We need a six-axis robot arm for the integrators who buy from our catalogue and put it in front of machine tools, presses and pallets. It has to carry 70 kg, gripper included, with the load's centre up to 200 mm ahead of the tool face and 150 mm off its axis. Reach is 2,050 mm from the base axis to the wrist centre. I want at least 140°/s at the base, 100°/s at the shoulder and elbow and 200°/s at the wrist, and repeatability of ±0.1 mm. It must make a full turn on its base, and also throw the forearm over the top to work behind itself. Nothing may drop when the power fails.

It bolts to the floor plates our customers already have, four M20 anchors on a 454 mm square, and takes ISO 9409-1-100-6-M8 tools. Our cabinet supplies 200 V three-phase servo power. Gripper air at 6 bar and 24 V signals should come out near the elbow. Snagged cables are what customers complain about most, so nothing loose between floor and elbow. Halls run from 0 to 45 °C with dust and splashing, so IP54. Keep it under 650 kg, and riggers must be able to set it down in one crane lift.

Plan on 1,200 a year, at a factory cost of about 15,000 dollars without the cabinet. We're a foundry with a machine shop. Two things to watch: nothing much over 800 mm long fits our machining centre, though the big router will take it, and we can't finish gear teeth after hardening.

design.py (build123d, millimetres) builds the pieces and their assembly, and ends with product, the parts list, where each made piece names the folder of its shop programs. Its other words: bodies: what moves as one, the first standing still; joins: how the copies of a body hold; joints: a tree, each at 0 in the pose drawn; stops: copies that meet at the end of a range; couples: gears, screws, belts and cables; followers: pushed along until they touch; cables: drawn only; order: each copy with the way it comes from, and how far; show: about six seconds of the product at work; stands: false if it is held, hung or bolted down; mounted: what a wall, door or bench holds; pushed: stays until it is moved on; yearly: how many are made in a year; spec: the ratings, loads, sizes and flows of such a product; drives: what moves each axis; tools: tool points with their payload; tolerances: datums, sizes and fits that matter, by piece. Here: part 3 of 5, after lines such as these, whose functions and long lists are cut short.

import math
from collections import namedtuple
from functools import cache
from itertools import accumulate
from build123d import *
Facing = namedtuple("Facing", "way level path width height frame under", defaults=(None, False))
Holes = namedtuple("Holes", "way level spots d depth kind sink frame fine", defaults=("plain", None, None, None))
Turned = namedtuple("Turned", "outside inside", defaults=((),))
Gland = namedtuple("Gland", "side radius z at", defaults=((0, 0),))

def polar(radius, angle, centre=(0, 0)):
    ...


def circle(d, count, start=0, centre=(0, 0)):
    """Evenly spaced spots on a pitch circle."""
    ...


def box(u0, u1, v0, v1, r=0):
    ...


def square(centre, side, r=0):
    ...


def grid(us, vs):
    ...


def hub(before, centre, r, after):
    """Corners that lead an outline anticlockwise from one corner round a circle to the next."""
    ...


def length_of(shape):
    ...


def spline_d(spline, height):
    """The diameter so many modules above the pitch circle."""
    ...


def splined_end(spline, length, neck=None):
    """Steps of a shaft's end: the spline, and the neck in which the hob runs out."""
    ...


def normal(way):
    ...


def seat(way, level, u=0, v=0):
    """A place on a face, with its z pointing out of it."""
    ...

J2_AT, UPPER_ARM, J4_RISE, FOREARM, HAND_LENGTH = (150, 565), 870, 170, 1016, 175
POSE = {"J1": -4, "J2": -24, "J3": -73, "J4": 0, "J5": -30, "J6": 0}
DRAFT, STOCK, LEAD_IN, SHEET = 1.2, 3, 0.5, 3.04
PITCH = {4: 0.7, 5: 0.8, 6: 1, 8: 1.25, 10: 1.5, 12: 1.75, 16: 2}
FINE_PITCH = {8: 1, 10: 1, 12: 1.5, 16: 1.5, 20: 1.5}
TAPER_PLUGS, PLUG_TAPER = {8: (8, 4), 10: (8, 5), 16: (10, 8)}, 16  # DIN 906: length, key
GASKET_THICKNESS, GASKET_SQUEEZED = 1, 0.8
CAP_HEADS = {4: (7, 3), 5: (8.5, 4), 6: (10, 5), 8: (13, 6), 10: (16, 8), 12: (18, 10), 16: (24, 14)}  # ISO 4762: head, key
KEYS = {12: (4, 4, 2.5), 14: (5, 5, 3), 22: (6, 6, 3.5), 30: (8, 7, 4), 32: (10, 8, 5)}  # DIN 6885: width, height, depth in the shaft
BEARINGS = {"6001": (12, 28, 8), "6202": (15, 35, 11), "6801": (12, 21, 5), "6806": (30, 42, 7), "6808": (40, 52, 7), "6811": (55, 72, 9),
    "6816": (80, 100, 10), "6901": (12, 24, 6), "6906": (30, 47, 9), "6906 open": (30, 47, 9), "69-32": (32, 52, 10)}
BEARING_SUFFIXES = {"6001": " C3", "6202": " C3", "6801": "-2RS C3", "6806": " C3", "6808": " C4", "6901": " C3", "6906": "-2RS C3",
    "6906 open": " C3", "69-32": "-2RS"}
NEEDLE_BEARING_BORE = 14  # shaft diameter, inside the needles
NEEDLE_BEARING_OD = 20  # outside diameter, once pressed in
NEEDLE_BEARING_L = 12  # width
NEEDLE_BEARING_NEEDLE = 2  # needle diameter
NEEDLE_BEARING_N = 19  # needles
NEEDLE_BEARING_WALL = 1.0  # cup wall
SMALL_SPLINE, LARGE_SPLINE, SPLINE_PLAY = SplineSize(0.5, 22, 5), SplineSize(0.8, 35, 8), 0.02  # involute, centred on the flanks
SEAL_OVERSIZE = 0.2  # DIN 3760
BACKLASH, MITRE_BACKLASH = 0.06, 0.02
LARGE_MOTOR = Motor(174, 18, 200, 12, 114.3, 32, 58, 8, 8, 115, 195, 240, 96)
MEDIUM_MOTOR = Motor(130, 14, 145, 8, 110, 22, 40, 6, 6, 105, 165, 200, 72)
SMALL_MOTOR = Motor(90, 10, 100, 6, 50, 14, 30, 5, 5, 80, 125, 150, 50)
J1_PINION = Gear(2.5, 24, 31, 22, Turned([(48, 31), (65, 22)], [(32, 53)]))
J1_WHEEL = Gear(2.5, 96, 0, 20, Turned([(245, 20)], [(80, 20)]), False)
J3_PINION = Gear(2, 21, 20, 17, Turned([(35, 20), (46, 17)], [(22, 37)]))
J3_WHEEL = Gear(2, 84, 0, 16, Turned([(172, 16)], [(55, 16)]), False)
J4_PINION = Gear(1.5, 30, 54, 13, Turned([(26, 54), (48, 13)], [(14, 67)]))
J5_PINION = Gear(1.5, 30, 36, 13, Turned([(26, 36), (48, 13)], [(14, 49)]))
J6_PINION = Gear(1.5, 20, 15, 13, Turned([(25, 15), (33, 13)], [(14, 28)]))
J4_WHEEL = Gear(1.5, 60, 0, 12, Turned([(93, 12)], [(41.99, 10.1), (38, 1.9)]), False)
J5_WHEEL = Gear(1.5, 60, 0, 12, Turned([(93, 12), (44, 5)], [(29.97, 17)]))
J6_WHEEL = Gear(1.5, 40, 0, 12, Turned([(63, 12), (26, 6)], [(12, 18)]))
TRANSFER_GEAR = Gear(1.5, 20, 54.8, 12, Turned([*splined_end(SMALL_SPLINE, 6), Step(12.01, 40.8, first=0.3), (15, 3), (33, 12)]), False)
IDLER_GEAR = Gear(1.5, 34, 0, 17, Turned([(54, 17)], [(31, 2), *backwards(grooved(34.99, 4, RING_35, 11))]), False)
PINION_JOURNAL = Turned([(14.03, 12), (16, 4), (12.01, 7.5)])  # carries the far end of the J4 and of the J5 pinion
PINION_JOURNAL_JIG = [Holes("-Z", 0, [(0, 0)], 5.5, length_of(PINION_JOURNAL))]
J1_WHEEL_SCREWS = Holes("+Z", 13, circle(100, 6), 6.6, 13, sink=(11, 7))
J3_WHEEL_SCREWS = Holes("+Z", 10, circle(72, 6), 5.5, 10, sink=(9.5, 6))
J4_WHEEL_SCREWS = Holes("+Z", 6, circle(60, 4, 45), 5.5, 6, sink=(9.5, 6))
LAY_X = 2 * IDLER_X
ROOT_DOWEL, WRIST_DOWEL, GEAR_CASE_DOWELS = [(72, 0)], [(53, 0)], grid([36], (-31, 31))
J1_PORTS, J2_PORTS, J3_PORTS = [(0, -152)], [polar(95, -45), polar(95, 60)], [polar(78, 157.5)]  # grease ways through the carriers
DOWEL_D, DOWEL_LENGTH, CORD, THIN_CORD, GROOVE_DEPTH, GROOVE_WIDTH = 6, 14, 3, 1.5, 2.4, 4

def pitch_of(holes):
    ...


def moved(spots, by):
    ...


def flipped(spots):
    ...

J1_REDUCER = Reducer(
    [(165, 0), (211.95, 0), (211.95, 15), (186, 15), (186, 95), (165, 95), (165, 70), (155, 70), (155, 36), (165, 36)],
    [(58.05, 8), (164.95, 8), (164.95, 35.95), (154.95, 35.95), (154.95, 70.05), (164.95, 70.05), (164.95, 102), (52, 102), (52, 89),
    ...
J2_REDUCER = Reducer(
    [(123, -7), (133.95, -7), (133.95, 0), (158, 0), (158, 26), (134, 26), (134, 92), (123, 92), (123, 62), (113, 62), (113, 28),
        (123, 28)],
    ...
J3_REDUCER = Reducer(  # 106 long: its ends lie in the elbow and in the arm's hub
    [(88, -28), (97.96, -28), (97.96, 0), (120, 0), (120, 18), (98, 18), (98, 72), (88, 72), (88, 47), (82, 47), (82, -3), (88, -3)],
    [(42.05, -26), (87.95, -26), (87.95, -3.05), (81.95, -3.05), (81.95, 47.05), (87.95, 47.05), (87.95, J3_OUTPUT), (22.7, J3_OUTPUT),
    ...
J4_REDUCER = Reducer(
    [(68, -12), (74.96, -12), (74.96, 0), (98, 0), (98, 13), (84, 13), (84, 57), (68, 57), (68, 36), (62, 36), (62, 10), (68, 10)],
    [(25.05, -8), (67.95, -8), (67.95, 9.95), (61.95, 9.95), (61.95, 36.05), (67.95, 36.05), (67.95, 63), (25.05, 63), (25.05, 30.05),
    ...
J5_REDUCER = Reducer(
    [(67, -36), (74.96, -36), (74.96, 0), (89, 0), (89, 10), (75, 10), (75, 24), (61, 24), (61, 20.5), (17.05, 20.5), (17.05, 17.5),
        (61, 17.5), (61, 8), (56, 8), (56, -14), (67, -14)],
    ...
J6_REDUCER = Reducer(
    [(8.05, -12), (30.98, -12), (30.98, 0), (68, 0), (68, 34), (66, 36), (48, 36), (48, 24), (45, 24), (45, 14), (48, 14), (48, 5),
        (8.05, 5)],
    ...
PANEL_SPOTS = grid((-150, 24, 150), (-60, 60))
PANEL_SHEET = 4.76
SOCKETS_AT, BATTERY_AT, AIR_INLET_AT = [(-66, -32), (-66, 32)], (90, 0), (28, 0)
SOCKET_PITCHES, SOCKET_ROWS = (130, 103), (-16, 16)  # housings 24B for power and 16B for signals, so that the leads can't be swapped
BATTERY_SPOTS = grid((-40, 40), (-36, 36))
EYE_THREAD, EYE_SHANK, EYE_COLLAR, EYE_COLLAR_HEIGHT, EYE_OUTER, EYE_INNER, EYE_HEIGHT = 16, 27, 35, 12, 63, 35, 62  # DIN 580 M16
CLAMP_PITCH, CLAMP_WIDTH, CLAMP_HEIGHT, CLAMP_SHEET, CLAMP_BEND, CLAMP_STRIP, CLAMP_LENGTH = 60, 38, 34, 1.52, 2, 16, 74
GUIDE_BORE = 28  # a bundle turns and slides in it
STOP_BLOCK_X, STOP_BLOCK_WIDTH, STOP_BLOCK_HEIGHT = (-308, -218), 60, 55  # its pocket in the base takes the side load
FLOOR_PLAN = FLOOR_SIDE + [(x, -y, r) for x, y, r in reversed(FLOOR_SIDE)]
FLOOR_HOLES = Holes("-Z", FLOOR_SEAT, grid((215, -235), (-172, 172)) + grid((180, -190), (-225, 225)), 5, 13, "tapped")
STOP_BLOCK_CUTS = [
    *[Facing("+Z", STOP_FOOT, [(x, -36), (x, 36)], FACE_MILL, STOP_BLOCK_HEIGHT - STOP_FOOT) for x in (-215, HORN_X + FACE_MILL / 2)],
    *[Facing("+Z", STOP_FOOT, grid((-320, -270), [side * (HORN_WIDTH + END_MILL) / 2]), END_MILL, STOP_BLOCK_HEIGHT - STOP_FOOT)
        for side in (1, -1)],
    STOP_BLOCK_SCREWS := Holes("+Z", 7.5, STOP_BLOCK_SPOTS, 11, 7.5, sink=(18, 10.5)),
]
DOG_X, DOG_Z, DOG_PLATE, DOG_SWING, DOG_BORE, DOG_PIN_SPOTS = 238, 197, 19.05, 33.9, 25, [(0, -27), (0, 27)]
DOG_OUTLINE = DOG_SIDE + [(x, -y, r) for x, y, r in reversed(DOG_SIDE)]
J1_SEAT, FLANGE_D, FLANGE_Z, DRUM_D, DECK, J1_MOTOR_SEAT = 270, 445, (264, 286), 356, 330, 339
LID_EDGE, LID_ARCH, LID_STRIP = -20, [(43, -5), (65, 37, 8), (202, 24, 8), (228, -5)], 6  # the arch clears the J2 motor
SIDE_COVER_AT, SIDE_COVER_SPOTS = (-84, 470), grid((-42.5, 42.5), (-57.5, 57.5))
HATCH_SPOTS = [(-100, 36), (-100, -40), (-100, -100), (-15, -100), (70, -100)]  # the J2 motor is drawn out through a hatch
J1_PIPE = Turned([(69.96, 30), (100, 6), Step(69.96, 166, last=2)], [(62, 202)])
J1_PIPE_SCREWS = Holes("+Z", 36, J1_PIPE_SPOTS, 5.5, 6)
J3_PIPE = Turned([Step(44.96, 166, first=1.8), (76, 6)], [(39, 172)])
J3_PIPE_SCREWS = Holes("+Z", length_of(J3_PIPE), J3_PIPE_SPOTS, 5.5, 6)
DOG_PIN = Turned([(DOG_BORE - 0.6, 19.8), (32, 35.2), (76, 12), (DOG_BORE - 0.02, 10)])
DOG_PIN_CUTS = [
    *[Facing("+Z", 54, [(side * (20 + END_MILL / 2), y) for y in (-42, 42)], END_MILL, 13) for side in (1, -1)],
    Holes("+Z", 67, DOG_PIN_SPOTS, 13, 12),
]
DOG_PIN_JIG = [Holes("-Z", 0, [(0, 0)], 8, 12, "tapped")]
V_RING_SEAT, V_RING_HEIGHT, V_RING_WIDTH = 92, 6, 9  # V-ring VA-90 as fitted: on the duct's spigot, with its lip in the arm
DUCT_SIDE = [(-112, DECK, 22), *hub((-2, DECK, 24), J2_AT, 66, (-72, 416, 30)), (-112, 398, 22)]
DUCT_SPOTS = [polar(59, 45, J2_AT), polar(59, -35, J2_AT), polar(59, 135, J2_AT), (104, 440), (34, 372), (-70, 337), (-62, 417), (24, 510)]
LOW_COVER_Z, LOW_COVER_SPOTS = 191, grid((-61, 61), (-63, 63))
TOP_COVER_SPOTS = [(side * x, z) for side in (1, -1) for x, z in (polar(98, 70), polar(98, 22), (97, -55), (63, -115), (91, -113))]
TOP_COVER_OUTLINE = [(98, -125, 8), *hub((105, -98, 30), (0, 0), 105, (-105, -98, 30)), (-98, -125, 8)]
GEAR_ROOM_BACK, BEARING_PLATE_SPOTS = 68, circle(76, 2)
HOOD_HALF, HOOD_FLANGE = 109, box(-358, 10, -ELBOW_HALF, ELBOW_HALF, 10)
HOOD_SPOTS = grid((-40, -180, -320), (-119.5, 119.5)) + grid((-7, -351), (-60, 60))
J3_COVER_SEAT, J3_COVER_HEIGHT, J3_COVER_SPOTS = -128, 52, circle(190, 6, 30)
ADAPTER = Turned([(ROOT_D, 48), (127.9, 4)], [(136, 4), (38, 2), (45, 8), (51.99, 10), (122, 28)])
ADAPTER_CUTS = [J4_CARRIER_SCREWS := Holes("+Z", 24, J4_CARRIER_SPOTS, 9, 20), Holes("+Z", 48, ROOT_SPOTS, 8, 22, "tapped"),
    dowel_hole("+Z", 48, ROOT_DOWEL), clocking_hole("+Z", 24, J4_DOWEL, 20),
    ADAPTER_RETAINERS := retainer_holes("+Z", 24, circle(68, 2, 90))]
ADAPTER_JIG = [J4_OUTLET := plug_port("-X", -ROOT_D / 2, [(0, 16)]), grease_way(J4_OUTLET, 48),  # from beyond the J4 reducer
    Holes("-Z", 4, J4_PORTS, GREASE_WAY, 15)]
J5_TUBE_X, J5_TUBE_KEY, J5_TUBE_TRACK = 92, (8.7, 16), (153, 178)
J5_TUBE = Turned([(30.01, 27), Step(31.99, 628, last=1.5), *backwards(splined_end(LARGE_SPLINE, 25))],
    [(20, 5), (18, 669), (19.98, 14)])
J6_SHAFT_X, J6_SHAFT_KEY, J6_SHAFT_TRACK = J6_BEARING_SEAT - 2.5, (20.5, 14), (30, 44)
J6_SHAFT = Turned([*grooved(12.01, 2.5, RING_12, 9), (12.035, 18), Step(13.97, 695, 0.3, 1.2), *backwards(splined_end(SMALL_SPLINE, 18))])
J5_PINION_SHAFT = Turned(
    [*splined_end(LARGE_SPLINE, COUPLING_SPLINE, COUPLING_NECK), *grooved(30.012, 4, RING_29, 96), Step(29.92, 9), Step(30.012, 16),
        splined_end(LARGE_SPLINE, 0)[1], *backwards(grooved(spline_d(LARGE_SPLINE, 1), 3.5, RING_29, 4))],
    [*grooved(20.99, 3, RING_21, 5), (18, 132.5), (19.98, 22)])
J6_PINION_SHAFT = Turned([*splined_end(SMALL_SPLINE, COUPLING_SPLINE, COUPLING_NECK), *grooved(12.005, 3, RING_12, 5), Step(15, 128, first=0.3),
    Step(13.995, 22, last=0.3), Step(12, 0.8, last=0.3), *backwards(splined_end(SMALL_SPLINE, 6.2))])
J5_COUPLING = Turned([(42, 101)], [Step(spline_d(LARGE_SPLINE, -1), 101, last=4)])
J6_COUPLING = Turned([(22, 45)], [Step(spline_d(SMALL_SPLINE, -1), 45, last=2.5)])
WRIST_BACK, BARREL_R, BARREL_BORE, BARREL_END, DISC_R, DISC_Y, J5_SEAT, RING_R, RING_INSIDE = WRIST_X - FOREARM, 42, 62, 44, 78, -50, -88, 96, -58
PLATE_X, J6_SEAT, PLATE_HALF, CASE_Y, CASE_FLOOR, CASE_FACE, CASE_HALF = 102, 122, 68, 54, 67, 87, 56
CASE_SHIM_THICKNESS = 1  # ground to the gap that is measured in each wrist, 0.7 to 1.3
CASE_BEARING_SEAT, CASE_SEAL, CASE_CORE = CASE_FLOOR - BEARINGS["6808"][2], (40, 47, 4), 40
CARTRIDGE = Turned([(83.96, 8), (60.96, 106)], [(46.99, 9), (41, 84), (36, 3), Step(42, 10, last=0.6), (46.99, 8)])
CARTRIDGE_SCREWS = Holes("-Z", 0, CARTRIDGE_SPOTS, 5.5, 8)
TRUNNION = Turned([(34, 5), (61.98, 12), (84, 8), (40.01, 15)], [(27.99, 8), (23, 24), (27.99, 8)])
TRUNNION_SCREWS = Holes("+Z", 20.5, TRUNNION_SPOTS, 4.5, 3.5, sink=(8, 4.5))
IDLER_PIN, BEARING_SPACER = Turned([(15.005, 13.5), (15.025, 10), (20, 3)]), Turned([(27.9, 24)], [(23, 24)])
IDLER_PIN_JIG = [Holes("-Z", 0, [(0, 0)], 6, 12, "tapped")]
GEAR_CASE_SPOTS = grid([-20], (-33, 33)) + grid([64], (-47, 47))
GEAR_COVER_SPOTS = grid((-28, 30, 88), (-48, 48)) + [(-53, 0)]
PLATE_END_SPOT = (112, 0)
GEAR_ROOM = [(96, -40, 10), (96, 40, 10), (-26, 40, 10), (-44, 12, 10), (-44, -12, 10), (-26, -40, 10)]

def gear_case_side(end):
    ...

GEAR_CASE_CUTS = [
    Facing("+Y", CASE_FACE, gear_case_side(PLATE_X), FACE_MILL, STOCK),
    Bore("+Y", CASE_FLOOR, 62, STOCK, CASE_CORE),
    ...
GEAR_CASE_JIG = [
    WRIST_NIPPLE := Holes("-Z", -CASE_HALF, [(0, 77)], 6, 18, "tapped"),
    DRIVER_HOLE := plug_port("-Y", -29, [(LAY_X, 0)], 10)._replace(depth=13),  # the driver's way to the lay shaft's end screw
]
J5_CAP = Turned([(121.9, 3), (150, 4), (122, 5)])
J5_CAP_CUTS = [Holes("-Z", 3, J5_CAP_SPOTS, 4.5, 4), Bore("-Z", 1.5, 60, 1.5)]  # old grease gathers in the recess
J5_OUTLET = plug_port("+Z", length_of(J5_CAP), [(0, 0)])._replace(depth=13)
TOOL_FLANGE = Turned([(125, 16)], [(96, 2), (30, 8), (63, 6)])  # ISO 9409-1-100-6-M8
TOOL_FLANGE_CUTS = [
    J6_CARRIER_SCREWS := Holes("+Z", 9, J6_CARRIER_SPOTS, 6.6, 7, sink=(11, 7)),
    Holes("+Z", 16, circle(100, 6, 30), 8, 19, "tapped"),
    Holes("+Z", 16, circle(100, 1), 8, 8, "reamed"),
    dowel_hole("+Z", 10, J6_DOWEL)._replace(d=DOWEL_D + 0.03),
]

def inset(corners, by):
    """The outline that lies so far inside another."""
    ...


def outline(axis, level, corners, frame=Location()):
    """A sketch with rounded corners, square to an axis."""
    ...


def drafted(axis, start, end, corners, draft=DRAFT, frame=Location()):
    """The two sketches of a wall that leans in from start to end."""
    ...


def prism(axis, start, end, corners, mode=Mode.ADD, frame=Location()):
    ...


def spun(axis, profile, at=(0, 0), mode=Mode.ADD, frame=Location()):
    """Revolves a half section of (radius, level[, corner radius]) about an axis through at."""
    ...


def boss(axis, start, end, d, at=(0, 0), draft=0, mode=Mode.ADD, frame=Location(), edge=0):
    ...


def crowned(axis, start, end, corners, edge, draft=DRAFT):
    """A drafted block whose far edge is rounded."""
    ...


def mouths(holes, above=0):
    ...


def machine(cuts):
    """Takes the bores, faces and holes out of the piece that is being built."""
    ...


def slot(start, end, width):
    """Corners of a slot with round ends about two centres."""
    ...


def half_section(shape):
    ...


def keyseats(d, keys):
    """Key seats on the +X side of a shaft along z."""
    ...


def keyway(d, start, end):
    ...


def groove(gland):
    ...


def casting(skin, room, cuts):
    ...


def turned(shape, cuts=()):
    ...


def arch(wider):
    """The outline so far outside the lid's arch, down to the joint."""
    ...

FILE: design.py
@cache
def gear_case_skin():
    """The side of the tilting housing is a piece of its own, so that a straight driver reaches the J5 screws"""
    hump = [(PLATE_X + 4, 42, 3), (84, 42, 5), (80, 28, 4), (52.5, 28, 27), (52.5, -28, 27), (80, -28, 4), (84, -42, 5),
        (PLATE_X + 4, -42, 3)]
    with BuildPart() as skin:
        add(crowned("Y", CASE_FACE + STOCK, CASE_Y, gear_case_side(PLATE_X + 4.9), 2))
        loft(drafted("Y", CASE_Y + 3, -29, [hump[0], hump[1], *hub((83, 27.5), (LAY_X, 0), 26.5, (83, -27.5)), hump[-2], hump[-1]], 1),
            ruled=True)
        loft(drafted("Y", CASE_Y + 2, -39, box(85, PLATE_X + 4.5, -43, 43, 3), 1), ruled=True)  # the flange that shuts the J6 reducer's bore
        boss("Z", -CASE_HALF, -50, 16, WRIST_NIPPLE.spots[0])
    return skin.part


def gear_case_room():
    with BuildPart() as room:
        prism("Y", CASE_FLOOR + 2, CASE_FACE + 25, GEAR_ROOM)
        prism("Y", -22, 24, [(PLATE_X + 25, 21), (LAY_X - 21, 21, 21), (LAY_X - 21, -21, 21), (PLATE_X + 25, -21)])
        boss("Y", -23, -18, 20, (LAY_X, 0), 10, Mode.SUBTRACT)  # round the access plug
        boss("Y", 20, CASE_FACE, 22, (LAY_X, 0))
        boss("Y", CASE_FACE, CASE_Y - 20, CASE_CORE + 2, draft=DRAFT)
    return room.part


def make_gear_case():
    return casting(gear_case_skin(), gear_case_room(), GEAR_CASE_CUTS + GEAR_CASE_JIG)


# ================================================================ gears
def gap_edge(module, teeth, backlash, r):
    """The point at that radius on one flank of an involute tooth gap that lies about +x."""
    pressure = math.radians(20)
    roll = math.acos(min(module * teeth / 2 * math.cos(pressure) / r, 1))
    return polar(r, math.degrees((math.pi / 2 + backlash) / teeth + math.tan(roll) - roll - math.tan(pressure) + pressure))


def tooth_gap(module, teeth, backlash):
    """Points up that flank, from the root to past the tip."""
    pitch = module * teeth / 2
    root, tip = pitch - 1.25 * module, pitch + 1.15 * module
    start = max(pitch * math.cos(math.radians(20)), root)
    radii = [root] * (start > root + 0.05) + [start + (tip - start) * share for share in (0, 0.15, 0.5, 1)]
    return [gap_edge(module, teeth, backlash, r) for r in radii]


def spline_outline(spline, in_hub=False):
    """Corners round the teeth of a shaft, or round the broach of a hub."""
    heights, backlash = ((-1.05, 0, 1.15), -SPLINE_PLAY / spline.module) if in_hub else ((-1.25, 0, 1.15), 0)
    flank = [gap_edge(spline.module, spline.teeth, backlash, spline_d(spline, height) / 2) for height in heights]
    return [polar(math.hypot(x, y), math.degrees(math.atan2(y, x)) + 360 * (k + 0.5) / spline.teeth)
        for k in range(spline.teeth) for x, y in flipped(flank)[::-1] + flank]


def cut_spline(spline, start, end):
    with BuildSketch(Plane.XY.offset(start), mode=Mode.PRIVATE) as gaps:
        Circle(spline_d(spline, 2) / 2)
        Polygon(*spline_outline(spline), align=None, mode=Mode.SUBTRACT)
    extrude(gaps.sketch, end - start, dir=(0, 0, 1), mode=Mode.SUBTRACT)


def splines_of(shape):
    """(spline, from z, to z): from each end of a shaft to the neck next to it."""
    found, z, length = [], 0, length_of(shape)
    for d, run, *_ in shape.outside:
        found += [(spline, *((0, z) if z < length / 2 else (z + run, length)))
            for spline in (SMALL_SPLINE, LARGE_SPLINE) if d == splined_end(spline, 0)[1].d]
        z += run
    return found


def spur_gear(gear, cuts=()):
    flank = tooth_gap(gear.module, gear.teeth, BACKLASH)
    with BuildPart() as wheel:
        revolve(half_section(gear.blank), Axis.Z)
        with BuildSketch(mode=Mode.PRIVATE) as gap:
            with BuildLine():
                Polyline(*flank[-4::-1], *flipped(flank[:-3]))
                Spline(*flank[-4:])
                Spline(*flipped(flank[-4:]))
                Line(flank[-1], flipped(flank)[-1])
            make_face()
        gaps = [Pos(0, 0, gear.start) * Rot(0, 0, 360 * (k + 0.5) / gear.teeth) * gap.face() for k in range(gear.teeth)]
        extrude(gaps, gear.width, dir=(0, 0, 1), mode=Mode.SUBTRACT)
        if gear.keyed:
            keyway(gear.blank.inside[0][0], 0, length_of(gear.blank))
        for spline in splines_of(gear.blank):
            cut_spline(*spline)
        machine(cuts)
    return wheel.part


def make_j1_pinion():
    return spur_gear(J1_PINION)


def make_j1_centre_wheel():
    return spur_gear(J1_WHEEL, [J1_WHEEL_SCREWS])


def make_j3_pinion():
    return spur_gear(J3_PINION)


def make_j3_centre_wheel():
    return spur_gear(J3_WHEEL, [J3_WHEEL_SCREWS])


def make_j4_pinion():
    return spur_gear(J4_PINION)


def make_j4_wheel():
    return spur_gear(J4_WHEEL, [J4_WHEEL_SCREWS])


def make_j5_pinion():
    return spur_gear(J5_PINION)


def make_j5_wheel():
    return spur_gear(J5_WHEEL)


def make_j6_pinion():
    return spur_gear(J6_PINION)


def make_j6_wheel():
    return spur_gear(J6_WHEEL)


def make_cross_shaft():
    return spur_gear(TRANSFER_GEAR, CROSS_SHAFT_JIG)


def make_idler_gear():
    return spur_gear(IDLER_GEAR)


# ================================================================ turned and sawn pieces
def end_thread(way, level):
    return Holes(way, level, [(0, 0)], 4, 10, "tapped")


J5_TUBE_CUTS, J6_SHAFT_CUTS = keyseats(30, [J5_TUBE_KEY]), keyseats(12, [J6_SHAFT_KEY])
J6_PINION_SHAFT_JIG, CROSS_SHAFT_JIG = [end_thread("+Z", length_of(J6_PINION_SHAFT))], [end_thread("-Z", 0)]


def splined_shaft(shape, cuts=()):
    with BuildPart() as shaft:
        revolve(half_section(shape), Axis.Z)
        for spline in splines_of(shape):
            cut_spline(*spline)
        machine(cuts)
    return shaft.part


def set_screw_hole(shape):
    """The screw's tip stands in the neck behind the spline."""
    d = shape.outside[0][0]
    return Holes("-X", -d / 2, [(0, 5)], 5 if d > 30 else 4, 10 if d > 30 else 7.5, "tapped")


def coupling(shape, spline):
    with BuildPart() as sleeve:
        revolve(half_section(shape), Axis.Z)
        prism("Z", 0, length_of(shape), spline_outline(spline, True), Mode.SUBTRACT)
        machine([set_screw_hole(shape)])
    return sleeve.part


def make_j5_drive_tube():
    return splined_shaft(J5_TUBE, J5_TUBE_CUTS)


def make_j6_drive_shaft():
    return splined_shaft(J6_SHAFT, J6_SHAFT_CUTS)


def make_j6_pinion_shaft():
    return splined_shaft(J6_PINION_SHAFT, J6_PINION_SHAFT_JIG)


def make_j5_pinion_shaft():
    return splined_shaft(J5_PINION_SHAFT)


def make_j5_coupling():
    return coupling(J5_COUPLING, LARGE_SPLINE)


def make_j6_coupling():
    return coupling(J6_COUPLING, SMALL_SPLINE)


def make_pinion_journal():
    return turned(PINION_JOURNAL, PINION_JOURNAL_JIG)


def make_j1_cable_pipe():
    return turned(J1_PIPE, [J1_PIPE_SCREWS])


def make_j3_cable_pipe():
    return turned(J3_PIPE, [J3_PIPE_SCREWS])


def make_forearm_adapter():
    return turned(ADAPTER, ADAPTER_CUTS + ADAPTER_JIG)


def make_pinion_cartridge():
    return turned(CARTRIDGE, [CARTRIDGE_SCREWS])


def make_trunnion():
    return turned(TRUNNION, [TRUNNION_SCREWS])


def make_idler_pin():
    return turned(IDLER_PIN, IDLER_PIN_JIG)


def make_bearing_spacer():
    return turned(BEARING_SPACER)


def make_j5_cap():
    return turned(J5_CAP, J5_CAP_CUTS + [J5_OUTLET])


def make_tool_flange():
    return turned(TOOL_FLANGE, TOOL_FLANGE_CUTS)


def make_stop_dog_pin():
    return turned(DOG_PIN, DOG_PIN_CUTS + DOG_PIN_JIG)


def make_stop_block():
    with BuildPart() as block:
        extrude(outline("Z", 0, box(*STOP_BLOCK_X, -STOP_BLOCK_WIDTH / 2, STOP_BLOCK_WIDTH / 2)), STOP_BLOCK_HEIGHT)
        machine(STOP_BLOCK_CUTS)
    return block.part


# ================================================================ sheet and plate: outline, round holes (diameter, spots), windows
Flat = namedtuple("Flat", "corners holes windows thickness", defaults=((), SHEET))
GREASE_PORT_D = 18
STOP_DOG = Flat(DOG_OUTLINE, [(DOG_BORE, [(0, 0)])], (), DOG_PLATE)
BEARING_PLATE = Flat([(44, -7, 3), (44, 7, 3), (0, 20, 20), (-44, 7, 3), (-44, -7, 3), (0, -20, 20)],
    [(20, [(0, 0)]), (5.5, BEARING_PLATE_SPOTS)], (), CLAMP_SHEET)
ZERO_MARK, ZERO_LINE = Flat(square((0, 0), 8, 1), [], (), 0.76), [(-3.5, 0), (3.5, 0)]
TURRET_SIDE_COVER = Flat(box(-50, 50, -65, 65, 7), [(5.5, SIDE_COVER_SPOTS)])
MOTOR_HATCH = Flat([(-108, -108, 6), (95, -108, 6), (95, 98, 6), (-108, 55, 6)], [(5.5, HATCH_SPOTS)])
ARM_LOWER_COVER = Flat(box(-70, 70, -72, 72, 9), [(5.5, LOW_COVER_SPOTS)])
ARM_UPPER_COVER = Flat(TOP_COVER_OUTLINE, [(5.5, TOP_COVER_SPOTS), (GREASE_PORT_D, J3_PORTS)])
GEAR_COVER = Flat(inset(gear_case_side(J6_SEAT), 1), [(4.5, GEAR_COVER_SPOTS[:-1]), (6.6, [GEAR_COVER_SPOTS[-1], PLATE_END_SPOT])])
GASKET = GEAR_COVER._replace(windows=[GEAR_ROOM], thickness=GASKET_THICKNESS)
SIDE_COVER_GASKET = TURRET_SIDE_COVER._replace(windows=[box(-35, 35, -50, 50, 10)], thickness=GASKET_THICKNESS)
ARM_LOWER_GASKET = ARM_LOWER_COVER._replace(windows=[square((0, 0), 106, 14)], thickness=GASKET_THICKNESS)
ARM_UPPER_GASKET = Flat(TOP_COVER_OUTLINE, [(5.5, TOP_COVER_SPOTS)], [hub((86, -106, 25), (0, 0), 90, (-86, -106, 25))], GASKET_THICKNESS)
DUCT_COVER_GASKET = Flat(DUCT_SIDE, [(5.5, DUCT_SPOTS)], [inset(DUCT_SIDE, 15)], GASKET_THICKNESS)
J3_COVER_GASKET = Flat(square((0, 0), 203, 101.5), [(5.5, J3_COVER_SPOTS), (172, [(0, 0)])], (), GASKET_THICKNESS)
HOOD_GASKET = Flat(HOOD_FLANGE, [(5.5, HOOD_SPOTS)], [box(-341, -14, -112, 112, 10)], GASKET_THICKNESS)
CONNECTOR_GASKET = Flat(box(-160, 160, -68, 68, 8), [(5.5, PANEL_SPOTS)], [box(-138, 138, -52, 52, 10)], GASKET_THICKNESS)
FLOOR_PLATE = Flat(inset(FLOOR_PLAN, 1), [(5.5, FLOOR_HOLES.spots)], (), CLAMP_SHEET)
CASE_SHIM_SIDE = [(CASE_FACE - 0.2, 55, 1), (CASE_Y + 1, 55, 1), (CASE_Y + 1, 41, 1), (-38, 41, 2)]
CASE_SHIM = Flat(CASE_SHIM_SIDE + [(y, -z, r) for y, z, r in reversed(CASE_SHIM_SIDE)],
    [(BARREL_BORE, [(0, 0)]), (7, GEAR_CASE_SPOTS + GEAR_CASE_DOWELS)], (), CASE_SHIM_THICKNESS)
DUCT_GASKET = Flat(box(-110, -12, DECK + 0.5, 399, 8), [], [box(-99, -23, 342, 388, 8)], 8)  # closed-cell, squeezed to 6
CONNECTOR_PLATE = Flat(box(-160, 160, -68, 68, 8), [(5.5, PANEL_SPOTS), (12.5, [AIR_INLET_AT])],
    [box(u + 9 - pitch / 2, u - 9 + pitch / 2, v - 17.5, v + 17.5, 3) for (u, v), pitch in zip(SOCKETS_AT, SOCKET_PITCHES)]
    + [square(BATTERY_AT, 62, 3)], PANEL_SHEET)
SOCKET_SPOTS = [p for at, pitch in zip(SOCKETS_AT, SOCKET_PITCHES) for p in moved(grid((-pitch / 2, pitch / 2), SOCKET_ROWS), at)]
CONNECTOR_PLATE_JIG = [PANEL_UNIT_SCREWS := Holes("+Z", PANEL_SHEET, SOCKET_SPOTS + moved(BATTERY_SPOTS, BATTERY_AT), 4, 6.5, "tapped")]


def flat_piece(flat, cuts=()):
    with BuildPart() as plate:
        with BuildSketch():
            add(outline("Z", 0, flat.corners))
            for d, spots in flat.holes:
                with Locations(*spots):
                    Circle(d / 2, mode=Mode.SUBTRACT)
            for window in flat.windows:
                add(outline("Z", 0, window), mode=Mode.SUBTRACT)
        extrude(amount=flat.thickness, dir=(0, 0, 1))
        machine(cuts)
    return plate.part


def make_stop_dog():
    return flat_piece(STOP_DOG)


def make_bearing_plate():
    return flat_piece(BEARING_PLATE)


def make_zero_mark():
    return flat_piece(ZERO_MARK, [Facing("+Z", ZERO_MARK.thickness - 0.3, ZERO_LINE, 0.15, 0.3)])


def make_turret_side_cover():
    return flat_piece(TURRET_SIDE_COVER)


def make_arm_lower_cover():
    return flat_piece(ARM_LOWER_COVER)


def make_arm_upper_cover():
    return flat_piece(ARM_UPPER_COVER)


def make_wrist_side_cover():
    return flat_piece(GEAR_COVER)


def make_wrist_gasket():
    return flat_piece(GASKET)


def make_side_cover_gasket():
    return flat_piece(SIDE_COVER_GASKET)


def make_arm_lower_gasket():
    return flat_piece(ARM_LOWER_GASKET)


def make_arm_upper_gasket():
    return flat_piece(ARM_UPPER_GASKET)


def make_duct_cover_gasket():
    return flat_piece(DUCT_COVER_GASKET)


def make_j3_cover_gasket():
    return flat_piece(J3_COVER_GASKET)


def make_hood_gasket():
    return flat_piece(HOOD_GASKET)


def make_connector_gasket():
    return flat_piece(CONNECTOR_GASKET)


def make_floor_plate():
    return flat_piece(FLOOR_PLATE)


def make_gear_case_shim():
    return flat_piece(CASE_SHIM)


def make_duct_gasket():
    return flat_piece(DUCT_GASKET)


def make_motor_hatch():
    return flat_piece(MOTOR_HATCH)


def make_connector_plate():
    return flat_piece(CONNECTOR_PLATE, CONNECTOR_PLATE_JIG)


def make_cable_clamp():
    half, t, r = CLAMP_WIDTH / 2, CLAMP_SHEET, CLAMP_BEND
    side = [(half, CLAMP_HEIGHT, r), (half, 0, r + t), (CLAMP_LENGTH / 2, 0, 0), (CLAMP_LENGTH / 2, t, 0), (half + t, t, r),
        (half + t, CLAMP_HEIGHT + t, r + t)]
    with BuildPart() as clamp:
        extrude(outline("Y", 0, side + [(-x, z, bend) for x, z, bend in reversed(side)]), CLAMP_STRIP / 2, both=True)
        machine([Holes("+Z", t, circle(CLAMP_PITCH, 2), 5.5, t)])
    return clamp.part


# ================================================================ bought units
def octagon(side, corner):
    """A square whose corners are cut off at that distance from its middle."""
    half, short = side / 2, corner * math.sqrt(2) - side / 2
    return [(half, -short), (half, short), (short, half), (-short, half), (-half, short), (-half, -short), (-short, -half), (short, -half)]


def plugs(motor):
    """Where the power and the coder cable leave their keyed plugs, and which way."""
    if motor is SMALL_MOTOR:
        return Vector(14, 37, -motor.body - 10), Vector(38, 0, -motor.body - 13), Vector(1, 0, 0)
    return Vector(motor.side / 2 + 7, 10, 50 - motor.body), Vector(motor.side / 2 + 7.5, -10, 50 - motor.body), Vector(0, 0, 1)


def motor_stator(motor):
    power, journal, gap = plugs(motor)[0], motor.shaft / 2 + 4.05, motor.rotor / 2 + 0.6
    with BuildPart() as stator:
        prism("Z", -motor.flange, 0, octagon(motor.side, motor.circle / 2 + motor.screw * 1.15))
        prism("Z", -motor.body, -motor.flange, octagon(motor.side, motor.circle / 2 - motor.screw))
        boss("Z", 0, 3, motor.pilot - 0.04)
        if motor is SMALL_MOTOR:
            prism("X", -14, power.X, box(power.Y - 7, power.Y + 7, power.Z - 7, -motor.body))
        else:
            prism("Z", power.Z - 40, power.Z, square((power.X, power.Y), 15, 2))
        inside = [(0, 3), (journal, 3), (journal, -motor.flange), (gap, -motor.flange), (gap, -motor.stack),
            (motor.side * 0.4, -motor.stack), (motor.side * 0.4, 10 - motor.body), (journal, 10 - motor.body), (journal, -motor.body),
            (0, -motor.body)]
        spun("Z", inside, mode=Mode.SUBTRACT)
        machine([motor_screws(motor)])
        groove(motor_gland(motor))
    return stator.part


def motor_gland(motor):
    return Gland("+Z", math.ceil(motor.pilot / 2) + 3.5, 0)


def motor_screws(motor):
    return Holes("-Z", -motor.flange, circle(motor.circle, 4, 45), round(motor.screw * 1.2), motor.flange)


def shaft_key(d, start, end):
    """The key that a bought shaft comes with."""
    width, height, depth = KEYS[d]
    prism("X", d / 2 - depth, d / 2 - depth + height, slot((0, start + width / 2), (0, end - width / 2), width))


def motor_rotor(motor):
    r, journal, drum = motor.shaft / 2, motor.shaft / 2 + 4, motor.rotor / 2
    front, back = -motor.flange - 0.05, 0.05 - motor.stack
    with BuildPart() as rotor:
        spun("Z", [(0, motor.reach), (r - LEAD_IN, motor.reach), (r, motor.reach - LEAD_IN), (r, motor.collar), (journal, motor.collar),
            (journal, front), (drum, front), (drum, back), (journal, back), (journal, -motor.body - 8), (0, -motor.body - 8)])
        shaft_key(motor.shaft, motor.collar + 2, motor.reach - 2)
        machine([rotor_thread(motor)])
    return rotor.part


def rotor_thread(motor):
    return Holes("+Z", motor.reach, [(0, 0)], motor.end_screw, 3 * motor.end_screw + 1, "tapped")


def motor_brake(motor):
    with BuildPart() as brake:
        spun("Z", box(motor.shaft / 2 + 4.3, motor.side * 0.4, 10 - motor.body, -motor.stack))
    return brake.part


def motor_encoder(motor):
    plug = plugs(motor)[1]
    with BuildPart() as cap:
        prism("Z", -motor.length, -motor.body, octagon(motor.side * 0.62, motor.side * 0.33))
        chamfer(cap.faces().sort_by(Axis.Z)[0].edges(), 3)
        if motor is SMALL_MOTOR:
            boss("X", 20, plug.X, 14, (plug.Y, plug.Z))
        else:
            prism("X", 20, plug.X + 7, box(plug.Y - 7, plug.Y + 7, -motor.body - 16, -motor.body - 2))
            boss("Z", -motor.body - 3, plug.Z, 13, (plug.X, plug.Y))
        boss("Z", -motor.body - 10, -motor.body, motor.shaft + 10, mode=Mode.SUBTRACT)
    return cap.part


def reducer_part(section, holes, glands=(), spline=None, keyed_bore=None):
    with BuildPart() as part:
        revolve(outline("Y", 0, section), Axis.Z)
        for gland in glands:
            groove(gland)
        if spline:
            cut_spline(*spline)
        if keyed_bore:
            keyway(*keyed_bore)
        machine(holes)
    return part.part


def reducer_case(reducer):
    return reducer_part(reducer.case, reducer.case_holes, reducer.case_glands)


def reducer_carrier(reducer):
    return reducer_part(reducer.carrier, reducer.carrier_holes, reducer.carrier_glands)


def reducer_input(reducer, **keying):
    return reducer_part(reducer.shaft, reducer.shaft_holes, **keying)


def mitre_front(gear):
    radius = gear.module * gear.teeth / 2
    return math.ceil(2 * (radius + 1.25 * gear.module / math.sqrt(2)) * (1 - gear.face / radius / math.sqrt(2))) / 2


def mitre_gear(gear, cuts=()):
    """The apex of its pitch cone is the origin."""
    radius, slant = gear.module * gear.teeth / 2, math.sqrt(0.5)
    cone = radius / slant
    toe = 1 - gear.face / cone

    def heel(height, share=1):
        return (radius + height * slant) * share, (radius - height * slant) * share
    flank = tooth_gap(gear.module, gear.teeth / slant, MITRE_BACKLASH)
    bore = spline_d(gear.spline, -1)
    root, tip, rim, front = -1.25 * gear.module, gear.module, -2 * gear.module, mitre_front(gear)
    gap = Solid.make_loft([Wire.make_polygon([(heel(x - cone, share)[0], y * share, heel(x - cone, share)[1])
        for x, y in flank + flipped(flank)[::-1]]) for share in (toe - 0.05, 1.05)], True)
    with BuildPart() as wheel:
        spun("Z", [(bore / 2, front), (heel(root, toe)[0] - 1, front), heel(tip, toe), heel(tip), heel(rim),
            (gear.hub / 2, heel(rim)[1]), (gear.hub / 2, gear.back), (bore / 2, gear.back)])
        add([Rot(0, 0, 360 * (k + 0.5) / gear.teeth) * gap for k in range(gear.teeth)], mode=Mode.SUBTRACT)
        prism("Z", 0, gear.back, spline_outline(gear.spline, True), Mode.SUBTRACT)
        machine(cuts)
    return wheel.part


def ring(bore, d, width):
    with BuildPart() as part:
        revolve(outline("Y", 0, box(bore / 2, d / 2, 0, width)), Axis.Z)
    return part.part


def bearing_ring(number, outer):
    """One ring of a ball bearing; the balls are drawn as a bead on the inner one."""
    bore, d, width = BEARINGS[number]
    middle, bead, play = (3 * bore + 2 * d) / 10, (d - bore) / 10, 0.03 * outer
    track = [(middle + play, 0), (middle + play, width / 4), (middle + bead + play, width / 2), (middle + play, 3 * width / 4),
        (middle + play, width)]
    r, edge = (d / 2, -0.3) if outer else (bore / 2, 0.3)
    with BuildPart() as part:
        revolve(outline("Y", 0, track + [(r + edge, width), (r, width - 0.3), (r, 0.3), (r + edge, 0)]), Axis.Z)
    return part.part


def make_needle_bearing_cup():
    with BuildPart() as cup:
        Cylinder(NEEDLE_BEARING_OD / 2, NEEDLE_BEARING_L)
        fillet(cup.edges().filter_by(GeomType.CIRCLE), 0.8 * NEEDLE_BEARING_WALL)  # drawn and rolled over
        Cylinder(NEEDLE_BEARING_OD / 2 - NEEDLE_BEARING_WALL, NEEDLE_BEARING_L - 2 * NEEDLE_BEARING_WALL, mode=Mode.SUBTRACT)
        Cylinder(NEEDLE_BEARING_BORE / 2 + 0.2 * NEEDLE_BEARING_NEEDLE, NEEDLE_BEARING_L, mode=Mode.SUBTRACT)  # the lips keep the cage in
    return Pos(0, 0, NEEDLE_BEARING_L / 2) * cup.part


def make_needle_bearing_needles():
    middle, room = (NEEDLE_BEARING_BORE + NEEDLE_BEARING_NEEDLE) / 2, NEEDLE_BEARING_L - 2 * NEEDLE_BEARING_WALL
    with BuildPart() as needles:
        Cylinder(middle + 0.25 * NEEDLE_BEARING_NEEDLE, room - 0.2)  # the cage
        Cylinder(middle - 0.2 * NEEDLE_BEARING_NEEDLE, room, mode=Mode.SUBTRACT)
        with PolarLocations(middle, NEEDLE_BEARING_N):
            Cylinder(NEEDLE_BEARING_NEEDLE / 2 - 0.01, room - 0.4 * NEEDLE_BEARING_NEEDLE - 0.6)
    return Pos(0, 0, NEEDLE_BEARING_L / 2) * needles.part


def make_guide_bush():
    return turned(Turned([(20, 14)], [(14.02, 14)]))


def split_ring(size):
    with BuildPart() as part:
        spun("Z", box(*sorted((size.groove / 2, size.other_edge / 2)), 0, size.thickness))
        prism("Z", 0, size.thickness, box(0, size.groove, -1, 1), Mode.SUBTRACT)
    return part.part


def shaft_seal(bore, d, width):
    r, h = bore / 2, (d + SEAL_OVERSIZE - bore) / 2
    section = [(0.93, 0), (1, 0.1), (1, 1), (0.75, 1), (0.75, 0.3), (0.35, 0.3), (0.35, 0.9), (0.2, 0.9), (0, 0.75), (0, 0.65), (0.2, 0.3),
        (0, 0.1), (0, 0)]
    with BuildPart() as seal:
        revolve(outline("Y", 0, [(r + a * h, b * width) for a, b in section]), Axis.Z)
    return seal.part


def make_v_ring():
    """It is stretched over its seat. Its back lies at z = 0, and its lip is drawn 0.3 into the face that it presses on."""
    r, h, lip = V_RING_SEAT / 2 - 1, V_RING_HEIGHT, V_RING_WIDTH + 0.3
    with BuildPart() as seal:
        spun("Z", [(r, 0), (r + h, 0), (r + h, 5.2), (r + 1.5, 5.6), (r + h + 1, lip - 1.1), (r + h + 0.5, lip), (r, 6.8)])
    return seal.part


def o_ring(bore, cord):
    with BuildPart() as part:
        Torus((bore + cord) / 2, cord / 2)
    return part.part


def make_dowel_pin():
    return turned(Turned([(DOWEL_D, DOWEL_LENGTH)]))


def cap_screw(d, length):
    head, key = CAP_HEADS[d]
    with BuildPart() as screw:
        revolve(outline("Y", 0, [(0, -length), (0.4 * d, -length), (d / 2, 0.1 * d - length), (d / 2, 0), (head / 2, 0),
            (head / 2, 0.9 * d), (head / 2 - 0.1 * d, d), (0, d)]), Axis.Z)
        with BuildSketch(Plane.XY.offset(d)):
            RegularPolygon(key / 2, 6, major_radius=False)
        extrude(amount=-0.55 * d, mode=Mode.SUBTRACT)
    return screw.part


def make_button_screw():  # ISO 7380 M6x12
    with BuildPart() as screw:
        spun("Z", [(0, -12), (2.4, -12), (3, -11.4), (3, 0), (5.25, 0), (5.25, 0.5), (4.2, 2.3, 5), (2.1, 3.3), (0, 3.3)])
        with BuildSketch(Plane.XY.offset(3.3)):
            RegularPolygon(2, 6, major_radius=False)
        extrude(amount=-2.1, mode=Mode.SUBTRACT)
    return screw.part


def make_cover_screw():  # ISO 7380 M5x12
    with BuildPart() as screw:
        spun("Z", [(0, -12), (2, -12), (2.5, -11.5), (2.5, 0), (4.75, 0), (4.75, 0.45), (3.8, 1.9, 4), (1.9, 2.75), (0, 2.75)])
        with BuildSketch(Plane.XY.offset(2.75)):
            RegularPolygon(1.5, 6, major_radius=False)
        extrude(amount=-1.7, mode=Mode.SUBTRACT)
    return screw.part


def make_drain_plug():
    return turned(Turned([(6, 8)]))


def parallel_key(d, length):
    width, height, _ = KEYS[d]
    with BuildPart() as key:
        with BuildSketch():
            SlotOverall(length, width, rotation=90)
        extrude(amount=height)
    return key.part


def make_eye_bolt():  # DIN 580 M16
    shank, collar = EYE_THREAD / 2, EYE_COLLAR / 2
    with BuildPart() as eye:
        revolve(outline("Y", 0, [(0, -EYE_SHANK), (shank, -EYE_SHANK), (shank, 0), (collar, 0), (collar, EYE_COLLAR_HEIGHT / 2),
            (collar - EYE_COLLAR_HEIGHT / 2, EYE_COLLAR_HEIGHT), (0, EYE_COLLAR_HEIGHT)]), Axis.Z)
        with Locations((0, 0, EYE_HEIGHT - EYE_OUTER / 2)):
            Torus((EYE_OUTER + EYE_INNER) / 4, (EYE_OUTER - EYE_INNER) / 4, rotation=(90, 0, 0))
    return eye.part


def stop_buffer(d, height, stud):
    with BuildPart() as pad:
        revolve(outline("Y", 0, [(0, -10), (stud / 2, -10), (stud / 2, 0), (d / 2, 0), (d / 2, height, 2), (0, height)]), Axis.Z)
    return pad.part


def fitting(section, flats, height):
    with BuildPart() as part:
        with BuildSketch():
            RegularPolygon(flats / 2, 6, major_radius=False)
            Circle(section[0][0] + 0.5, mode=Mode.SUBTRACT)
        extrude(amount=height)
        revolve(outline("Y", 0, section), Axis.Z)
    return part.part


def make_grease_nipple():
    return fitting([(1, -5.5), (3, -5.5), (3, 3), (2.2, 6), (3.25, 8), (2, 10.5), (1, 10.5)], 9, 3)


def make_air_fitting():
    return fitting([(4, 6), (1.6, 6), (1.6, -21), (2.3, -21), (2.3, -11), (6, -11), (6, 0), (7, 0), (7, 18), (4, 18)], 15, 7)


def make_bulkhead_nut():
    return fitting(box(6, 8, 0, 6), 18, 6)


def make_tool_socket():
    return fitting([(0, -14), (10, -14), (10, 0), (12, 0), (12, 18), (9.5, 20), (8, 42), (0, 42)], 27, 5)


def harness_socket(pitch):  # a bulkhead housing with its insert and two locking levers
    end = pitch / 2
    with BuildPart() as socket:
        for side in (1, -1):
            prism("Z", 12, 22, box(*sorted((side * (end - 30), side * (end + 11))), -28.5, 28.5, 4))
        prism("Z", 12, 22, box(-end - 6, end + 6, -23, 23), Mode.SUBTRACT)
        for side in (1, -1):
            boss("Y", -24, 24, 8, (side * (end - 23), 17))
        prism("Z", 0, 4, box(-end - 5, end + 5, -21.5, 21.5, 4))
        prism("Z", 4, 29, box(5 - end, end - 5, -21, 21, 4))
        prism("Z", -18, 0, box(10 - end, end - 10, -17, 17, 3))
        prism("Z", 14, 29, [(9 - end, -17), (end - 9, -17), (end - 9, 11), (end - 15, 17), (9 - end, 17)], Mode.SUBTRACT)
        machine([Holes("+Z", 4, grid((-end, end), SOCKET_ROWS), 4.5, 4)])
    return socket.part


def make_battery_box():
    with BuildPart() as case:
        prism("Z", 0, 4, box(-46, 46, -42, 42, 5))
        prism("Z", 4, 18, square((0, 0), 66, 6))
        prism("Z", -50, 0, square((0, 0), 61, 3))
        machine([Holes("+Z", 4, BATTERY_SPOTS, 4.5, 4)])
    return case.part

def make_earth_lug():
    with BuildPart() as lug:
        boss("Z", 0, 1, 12)
        prism("Z", 0, 1, box(0, 12, -2, 2))
        boss("X", 9, 18, 4.6, (0, 2.5))
        boss("Z", 0, 1, 6.4, mode=Mode.SUBTRACT)
    return lug.part


def make_toothed_washer():  # pressed flat
    with BuildPart() as washer:
        with BuildSketch():
            Circle(5.5)
            Circle(3.2, mode=Mode.SUBTRACT)
            with PolarLocations(5.5, 8):
                Rectangle(2.4, 1.6, mode=Mode.SUBTRACT)
        extrude(amount=0.7)
    return washer.part


def cable_bush(bore):  # packed tight, the arm's bundle is 24 across and the turret's 22
    half = CLAMP_WIDTH / 2
    with BuildPart() as bush:
        prism("Y", -10, 10, [(-half, 0), (half, 0), (half, CLAMP_HEIGHT + 0.5, CLAMP_BEND), (-half, CLAMP_HEIGHT + 0.5, CLAMP_BEND)])
        boss("Y", -10, 10, bore, (0, CLAMP_HEIGHT / 2), mode=Mode.SUBTRACT)
    return bush.part


def pipe_bush(bore):  # rounds the mouth of a cable pipe
    r = bore / 2 + 0.03
    with BuildPart() as bush:
        spun("Z", [(r - 2, -12, 1), (r, -12, 0.5), (r, 0), (r + 1.5, 0), (r + 1.5, 3, 0.4), (r - 2, 3, 3)])
    return bush.part


def make_lid_strip():
    """8 thick when free, and drawn as the cheek squeezes it"""
    with BuildPart() as strip:
        prism("Y", 0, LID_STRIP, arch(LID_STRIP + 1))
        prism("Y", 0, LID_STRIP, arch(1), Mode.SUBTRACT)
        split(bisect_by=Plane.XY.offset(STOCK))
    return strip.part


def grub_screw(d, length):
    with BuildPart() as screw:
        spun("Z", [(0, -length), (0.4 * d, -length), (d / 2, 0.1 * d - length), (d / 2, 0), (0, 0)])
        with BuildSketch():
            RegularPolygon(d / 4, 6, major_radius=False)
        extrude(amount=-0.4 * d, mode=Mode.SUBTRACT)
    return screw.part


def taper_plug(d):  # the thread tapers 1 in 16, and is drawn plain at its gauge diameter
    (length, key), edge = TAPER_PLUGS[d], 0.6 * FINE_PITCH[d]
    with BuildPart() as plug:
        boss("Z", -length, 0, d)
        chamfer(plug.edges().filter_by(GeomType.CIRCLE), edge)
        with BuildSketch():
            RegularPolygon(key / 2, 6, major_radius=False)
        extrude(amount=-length / 2, mode=Mode.SUBTRACT)
    return plug.part


def make_port_plug():
    r = GREASE_PORT_D / 2
    with BuildPart() as plug:
        spun("Z", [(0, -6), (r - 1, -6), (r + 0.5, -SHEET), (r, -SHEET), (r, 0), (r + 2.5, 0), (r + 1.5, 2.5), (0, 3)])
    return plug.part


# ================================================================ the links' frames, in the pose
BASE = Rot(0, 0, -90)
TURRET = BASE * Rot(0, 0, POSE["J1"])
ARM = TURRET * Pos(J2_AT[0], 0, J2_AT[1]) * Rot(0, POSE["J2"], 0)
ELBOW = ARM * Pos(0, 0, UPPER_ARM) * Rot(0, -POSE["J3"], 0)
FORE = ELBOW * Pos(0, 0, J4_RISE) * Rot(POSE["J4"], 0, 0)
WRIST = FORE * Pos(FOREARM, 0, 0)
HAND = WRIST * Rot(0, -POSE["J5"], 0)

# ================================================================ the list of pieces
YELLOW, GREY = "#f7cf1c paint", "#3a444c paint"
PIECES = {}
for material, finish, names in [
    ("cast iron", GREY, ["Base"]),
    ("ductile iron", YELLOW, ["Turret", "Upper arm"]),
    ("aluminium A356", YELLOW, ["Turret lid", "Cable duct", "Duct cover", "Elbow housing", "Elbow hood", "J3 motor cover", "Forearm",
        "Wrist body", "Tilting housing", "Gear case"]),
    ("aluminium 6061-T6", YELLOW, ["Forearm adapter"]),
    ("aluminium 6061-T6", "black anodised aluminium", ["J5 cap"]),
    ("aluminium 6061-T6", "aluminium", ["Pinion cartridge"]),
    ("mild steel S235", YELLOW, ["Turret side cover", "Motor hatch", "Arm lower cover", "Arm upper cover", "Wrist side cover"]),
    ("rubber NBR", "black rubber", ["Wrist gasket", "Side cover gasket", "Arm lower gasket", "Arm upper gasket", "Duct cover gasket",
        "J3 cover gasket", "Hood gasket", "Connector gasket"]),
    ("mild steel S235", GREY, ["Connector plate"]),
    ("structural steel S355", YELLOW, ["Stop dog"]),
    ("galvanised steel DX51D", "zinc steel", ["Cable clamp", "Bearing plate", "Floor plate"]),
    ("stainless steel 304", "stainless steel", ["Zero mark"]),
    ("steel C45", GREY, ["Stop block"]),
    ("steel C45", YELLOW, ["Trunnion"]),
    ("alloy steel 42CrMo4", YELLOW, ["Stop dog pin"]),
    ("steel C45", "blackened steel", ["J1 cable pipe", "J3 cable pipe", "Bearing spacer"]),
    ("stainless steel 420", "stainless steel", ["Tool flange"]),
    ("alloy steel 42CrMo4", "steel", ["J5 drive tube", "J6 drive shaft", "J5 pinion shaft", "J5 coupling", "J6 coupling", "Idler pin",
        "Pinion journal"]),
    ("case-hardening steel 16MnCr5", "steel", ["J1 pinion", "J1 centre wheel", "J3 pinion", "J3 centre wheel", "J4 pinion", "J4 wheel",
        "J5 pinion", "J5 wheel", "J6 pinion", "J6 wheel", "J6 pinion shaft", "Cross shaft", "Idler gear"]),
    ("stainless steel 430", "stainless steel", ["Gear case shim"]),
    ("foam", "black rubber", ["Duct gasket"]),
]:
    PIECES.update({name: {"folder": name.lower().replace(" ", "_"), "material": material, "finish": finish} for name in names})


def buy(name, sold_as, finish, grams, material="steel", tapped=(), stud=None, fine=False, **thread):
    threads = [{"male": False, "d": h.d, "pitch": pitch_of(h), "from": m.position, "to": (m * Pos(0, 0, -h.depth)).position}
        for h in tapped if h.kind == "tapped" for m in mouths(h)]
    if stud:
        d, length = stud
        threads.append({"male": True, "d": d, "pitch": (FINE_PITCH if fine else PITCH)[d], "from": [0, 0, 0], "to": [0, 0, -length], **thread})
    PIECES[name] = {"bought": sold_as, "finish": finish, "material": material, "grams": grams, **({"threads": threads} if threads else {})}


MOTORS = {  # kW, stall and brake torque, grams of stator, rotor, brake and encoder
    "Large motor": (LARGE_MOTOR, 4.5, 22, 35, (13500, 5600, 3400, 500)),
    "Medium motor": (MEDIUM_MOTOR, 2.7, 12, 12, (7800, 3200, 1600, 400)),
    "Small motor": (SMALL_MOTOR, 1.2, 4.5, 6, (3200, 1200, 700, 200)),
}
for size, (motor, power, stall, brake, grams) in MOTORS.items():
    sold_as = (f"AC servo motor {motor.side} mm, 200 V, {power} kW, {stall} N m at stall with {stall / 0.82:.2g} A, up to 4000 rpm, "
        f"with oil seal, thermal protector, absolute encoder and 90 V brake {brake} N m")
    buy(f"{size} stator", sold_as, "black paint", grams[0])
    buy(f"{size} rotor", sold_as, "steel", grams[1], tapped=[rotor_thread(motor)])
    buy(f"{size} brake", sold_as, "zinc steel", grams[2])
    buy(f"{size} encoder", sold_as, "#c8202a plastic", grams[3], "PBT-GF30")

REDUCERS = {  # ratio, rated torque, allowed tilting moment, grams of case, carrier with discs and cranks, and input gear
    "J1": (J1_REDUCER, 35, 2450, 8800, (22000, 46000, 2600)),
    "J2": (J2_REDUCER, 185, 3700, 8000, (13000, 30000, 1100)),
    "J3": (J3_REDUCER, 42, 1600, 3000, (7700, 16600, 1100)),
    "J4": (J4_REDUCER, 45, 490, 1900, (3800, 5000, 1100)),
    "J5": (J5_REDUCER, 45, 410, 1100, (2700, 4400, 600)),
    "J6": (J6_REDUCER, 45, 200, 700, (2000, 1600, 130)),
}
for axis, (reducer, ratio, rated, tilting, grams) in REDUCERS.items():
    sold_as = f"cycloidal reducer with seal, {ratio}:1, rated {rated} N m, with main bearings for a tilting moment of {tilting} N m"
    buy(f"{axis} reducer case", sold_as, "#101216 paint", grams[0], tapped=reducer.case_holes)
    buy(f"{axis} reducer carrier", sold_as, "blackened steel", grams[1], tapped=reducer.carrier_holes)
    buy(f"{axis} reducer input", sold_as, "steel", grams[2], tapped=reducer.shaft_holes)

buy("Large mitre gear", "mitre gear, module 2, 28 teeth, hardened and ground, splined bore 29.6", "steel", 150)
buy("Small mitre gear", "mitre gear, module 2, 18 teeth, hardened and ground, splined bore 12", "steel", 40)
buy("Eye bolt", "eye bolt DIN580 M16, 700 kg, steel C15E, zinc-plated", "zinc steel", 273, stud=(EYE_THREAD, EYE_SHANK))
buy("J2 stop buffer", "stop buffer 58 x 10 with stud M8", "#3a3f4a rubber", 90, "rubber", stud=(8, 10))
buy("J2 rear buffer", "urethane stop buffer 58 x 30, 90 Shore A, with stud M8", "black rubber", 150, "rubber", stud=(8, 10))
buy("J3 stop buffer", "urethane stop buffer 50 x 12 with stud M8", "black rubber", 55, "rubber", stud=(8, 10))
buy("Grease nipple", "grease nipple M6, DIN 71412 A", "blackened steel", 3, stud=(6, 5.5))
buy("Air fitting", "bulkhead air fitting M12x1.5, push-in for 8 mm tube, barb for 6 x 4 tube", "nickel", 22, "brass", stud=(12, 11),
    fine=True)
buy("Tool socket", "keyed circular socket M20x1.5, 24 pins, 24 V 2 A, with cap", "zinc steel", 60, "zinc", stud=(20, 14), fine=True)
buy("Power socket", "keyed heavy-duty connector, bulkhead housing 24B with six modules, 500 V, contacts to 70 A", "grey paint", 260,
    "aluminium")
buy("Signal socket", "keyed heavy-duty connector, bulkhead housing 16B with 72 contacts, 250 V 10 A", "grey paint", 200, "aluminium")
buy("Battery box", "encoder backup battery box with lid, 0.5 A fuse and four C cells, 6 V", "black plastic", 360, "ABS")
PIECES["Dowel pin"] = {"bought": f"ISO2338 {DOWEL_D}x{DOWEL_LENGTH}"}
PIECES["Bulkhead nut"] = {"bought": "ISO4035 M12x1.5"}
buy("Earth lug", "ring terminal M6, tinned copper, for the earth wire", "zinc steel", 2, "copper")
buy("Toothed washer", "toothed lock washer DIN 6797 A 6.4, zinc-plated", "zinc steel", 0.3)
buy("Cable guide", f"split rubber clamp insert 38 x 34 with a PTFE sliding liner, bore {GUIDE_BORE}", "black rubber", 15, "rubber EPDM")
buy("Cable bush 22", "split rubber clamp insert 38 x 34, bore 22", "black rubber", 20, "rubber EPDM")
buy("Cable bush 21", "split rubber clamp insert 38 x 34, bore 21", "black rubber", 21, "rubber EPDM")
buy("J1 pipe bush", "cable protection bush for a pipe of bore 62, nylon", "black plastic", 7, "PA6")
buy("J3 pipe bush", "cable protection bush for a pipe of bore 39, nylon", "black plastic", 4, "PA6")
buy("Lid strip", "self-adhesive closed-cell EPDM foam strip 6 x 8", "black rubber", 2, "foam")
buy("V-ring", "V-ring seal VA-90, NBR, greased", "black rubber", 15, "rubber NBR")
buy("Port plug", f"rubber hole plug {GREASE_PORT_D}", "black rubber", 2, "rubber NBR")
buy("Needle bearing cup", "drawn cup needle bearing HK1412, 14 x 20 x 12", "steel", 5.78)
buy("Needle bearing needles", "drawn cup needle bearing HK1412, 14 x 20 x 12", "steel", 4.73)
buy("Guide bush", "oil-filled sintered bronze bush 14 x 20 x 14", "bronze", 15, "sintered bronze")
buy("Drain plug", "porous sintered bronze vent plug 6 x 8, to press in", "bronze", 1.4, "sintered bronze")
buy("Cover earth washer", "toothed lock washer DIN 6797 A 5.3, zinc-plated", "zinc steel", 0.2)
PIECES["Cover earth screw"] = {"bought": "ISO7380 M5x12", "finish": "zinc steel"}
PIECES["Button screw M5x12, thread lock"] = {"bought": "ISO7380 M5x12", "finish": "blackened steel"}
PIECES["Button screw M6x12, thread lock"] = {"bought": "ISO7380 M6x12", "finish": "blackened steel"}
PIECES["Earth screw"] = {"bought": "ISO4762 M6x10", "finish": "zinc steel"}

# ================================================================ every copy, in the order in which it is fitted
PLACES, BODIES, JOINS, JOINTS, COUPLES = {}, {"base": []}, [], [], []


def way_of(place, along=(0, 0, 1)):
    return (place * Pos(*along)).position - place.position


def copy_of(piece, body, place):
    PLACES.setdefault(piece, []).append(place)
    name = f"{piece}-{len(PLACES[piece])}"
    BODIES.setdefault(body, []).append(name)
    return name


def fit(piece, body, *places, side=1, travel=120, pressed=None):
    """A step: copies that come in along their own z, from that side."""
    names = [copy_of(piece, body, place) for place in places]
    JOINS.extend([name, pressed, "press"] for name in names if pressed)
    return {"put": names, "from": way_of(places[0]) * side, "travel": travel}


def link(piece, body, frame, way="+Z", travel=150):
    return {"put": [copy_of(piece, body, frame)], "from": way_of(frame, normal(way)), "travel": travel}


def then(step, *moves, first=None):
    """The step, with further moves on the way out."""
    return {"put": step["put"], "path": [step["from"] * (first or step["travel"]), *moves]}


def together(*steps):
    return {**steps[0], "put": [name for step in steps for name in step["put"]]}


def group(name, steps, way, travel):
    return [{"group": name, "steps": steps}, {"put": ["@" + name], "from": way, "travel": travel}]


def last(piece):
    return f"{piece}-{len(PLACES[piece])}"


def screws(d, length, body, frame, holes=None, above=0, clear=2, lock=True):
    name = f"Cap screw M{d}x{length}" + ", thread lock" * lock
    PIECES[name] = {"bought": f"ISO4762 M{d}x{length}", "finish": "blackened steel"}
    return fit(name, body, *([frame * mouth for mouth in mouths(holes, above)] if holes else [frame * Pos(0, 0, above)]),
        travel=length + clear)


def washer(kind, bore, d, thick, body, place, **how):
    name = f"{kind} {bore}x{d}x{thick}"
    buy(name, f"{kind.lower()} {bore} x {d} x {thick}, hardened", "steel", round((d * d - bore * bore) * thick / 162, 1))
    return fit(name, body, place, **{"travel": 30, **how})


def end_screw(d, length, size, body, place, travel=6):
    """A washer and a screw that hold a gear on the end of its shaft."""
    return [washer("Washer", d, *size, body, place, travel=travel), screws(d, length, body, place, above=size[1])]


def bearing(number, place, inner, outer, **how):
    """inner, outer: the body of each ring, and the copy that it is pressed on or in."""
    bore, d, width = BEARINGS[number]
    steps = []
    for part, (body, mate), share in (("inner", inner, 0.45), ("outer", outer, 0.55)):
        buy(f"Bearing {number} {part} ring", f"deep groove ball bearing {number}{BEARING_SUFFIXES.get(number, '')}, {bore} x {d} x {width}", "steel",
            round(share * (d * d - bore * bore) * width / 230))
        steps.append(fit(f"Bearing {number} {part} ring", body, place, pressed=mate, **{"travel": 60, **how}))
    return together(*steps)


def seal(bore, d, width, body, place, housing, **how):
    name = f"Shaft seal {bore}x{d}x{width}"
    buy(name, f"rotary shaft seal {bore} x {d} x {width}, type AS, NBR", "black rubber", round((d * d - bore * bore) * width / 800),
        "rubber NBR")
    return fit(name, body, place, pressed=housing, **how)


def key(d, middle_and_length, body, shaft, place):
    (middle, length), (width, height, depth) = middle_and_length, KEYS[d]
    name = f"Key {width}x{length}"
    buy(name, f"parallel key DIN 6885 A {width} x {height} x {length}", "steel", round(width * height * length / 135, 1))
    return fit(name, body, place * seat("+X", d / 2 - depth, 0, middle), travel=40, pressed=shaft)
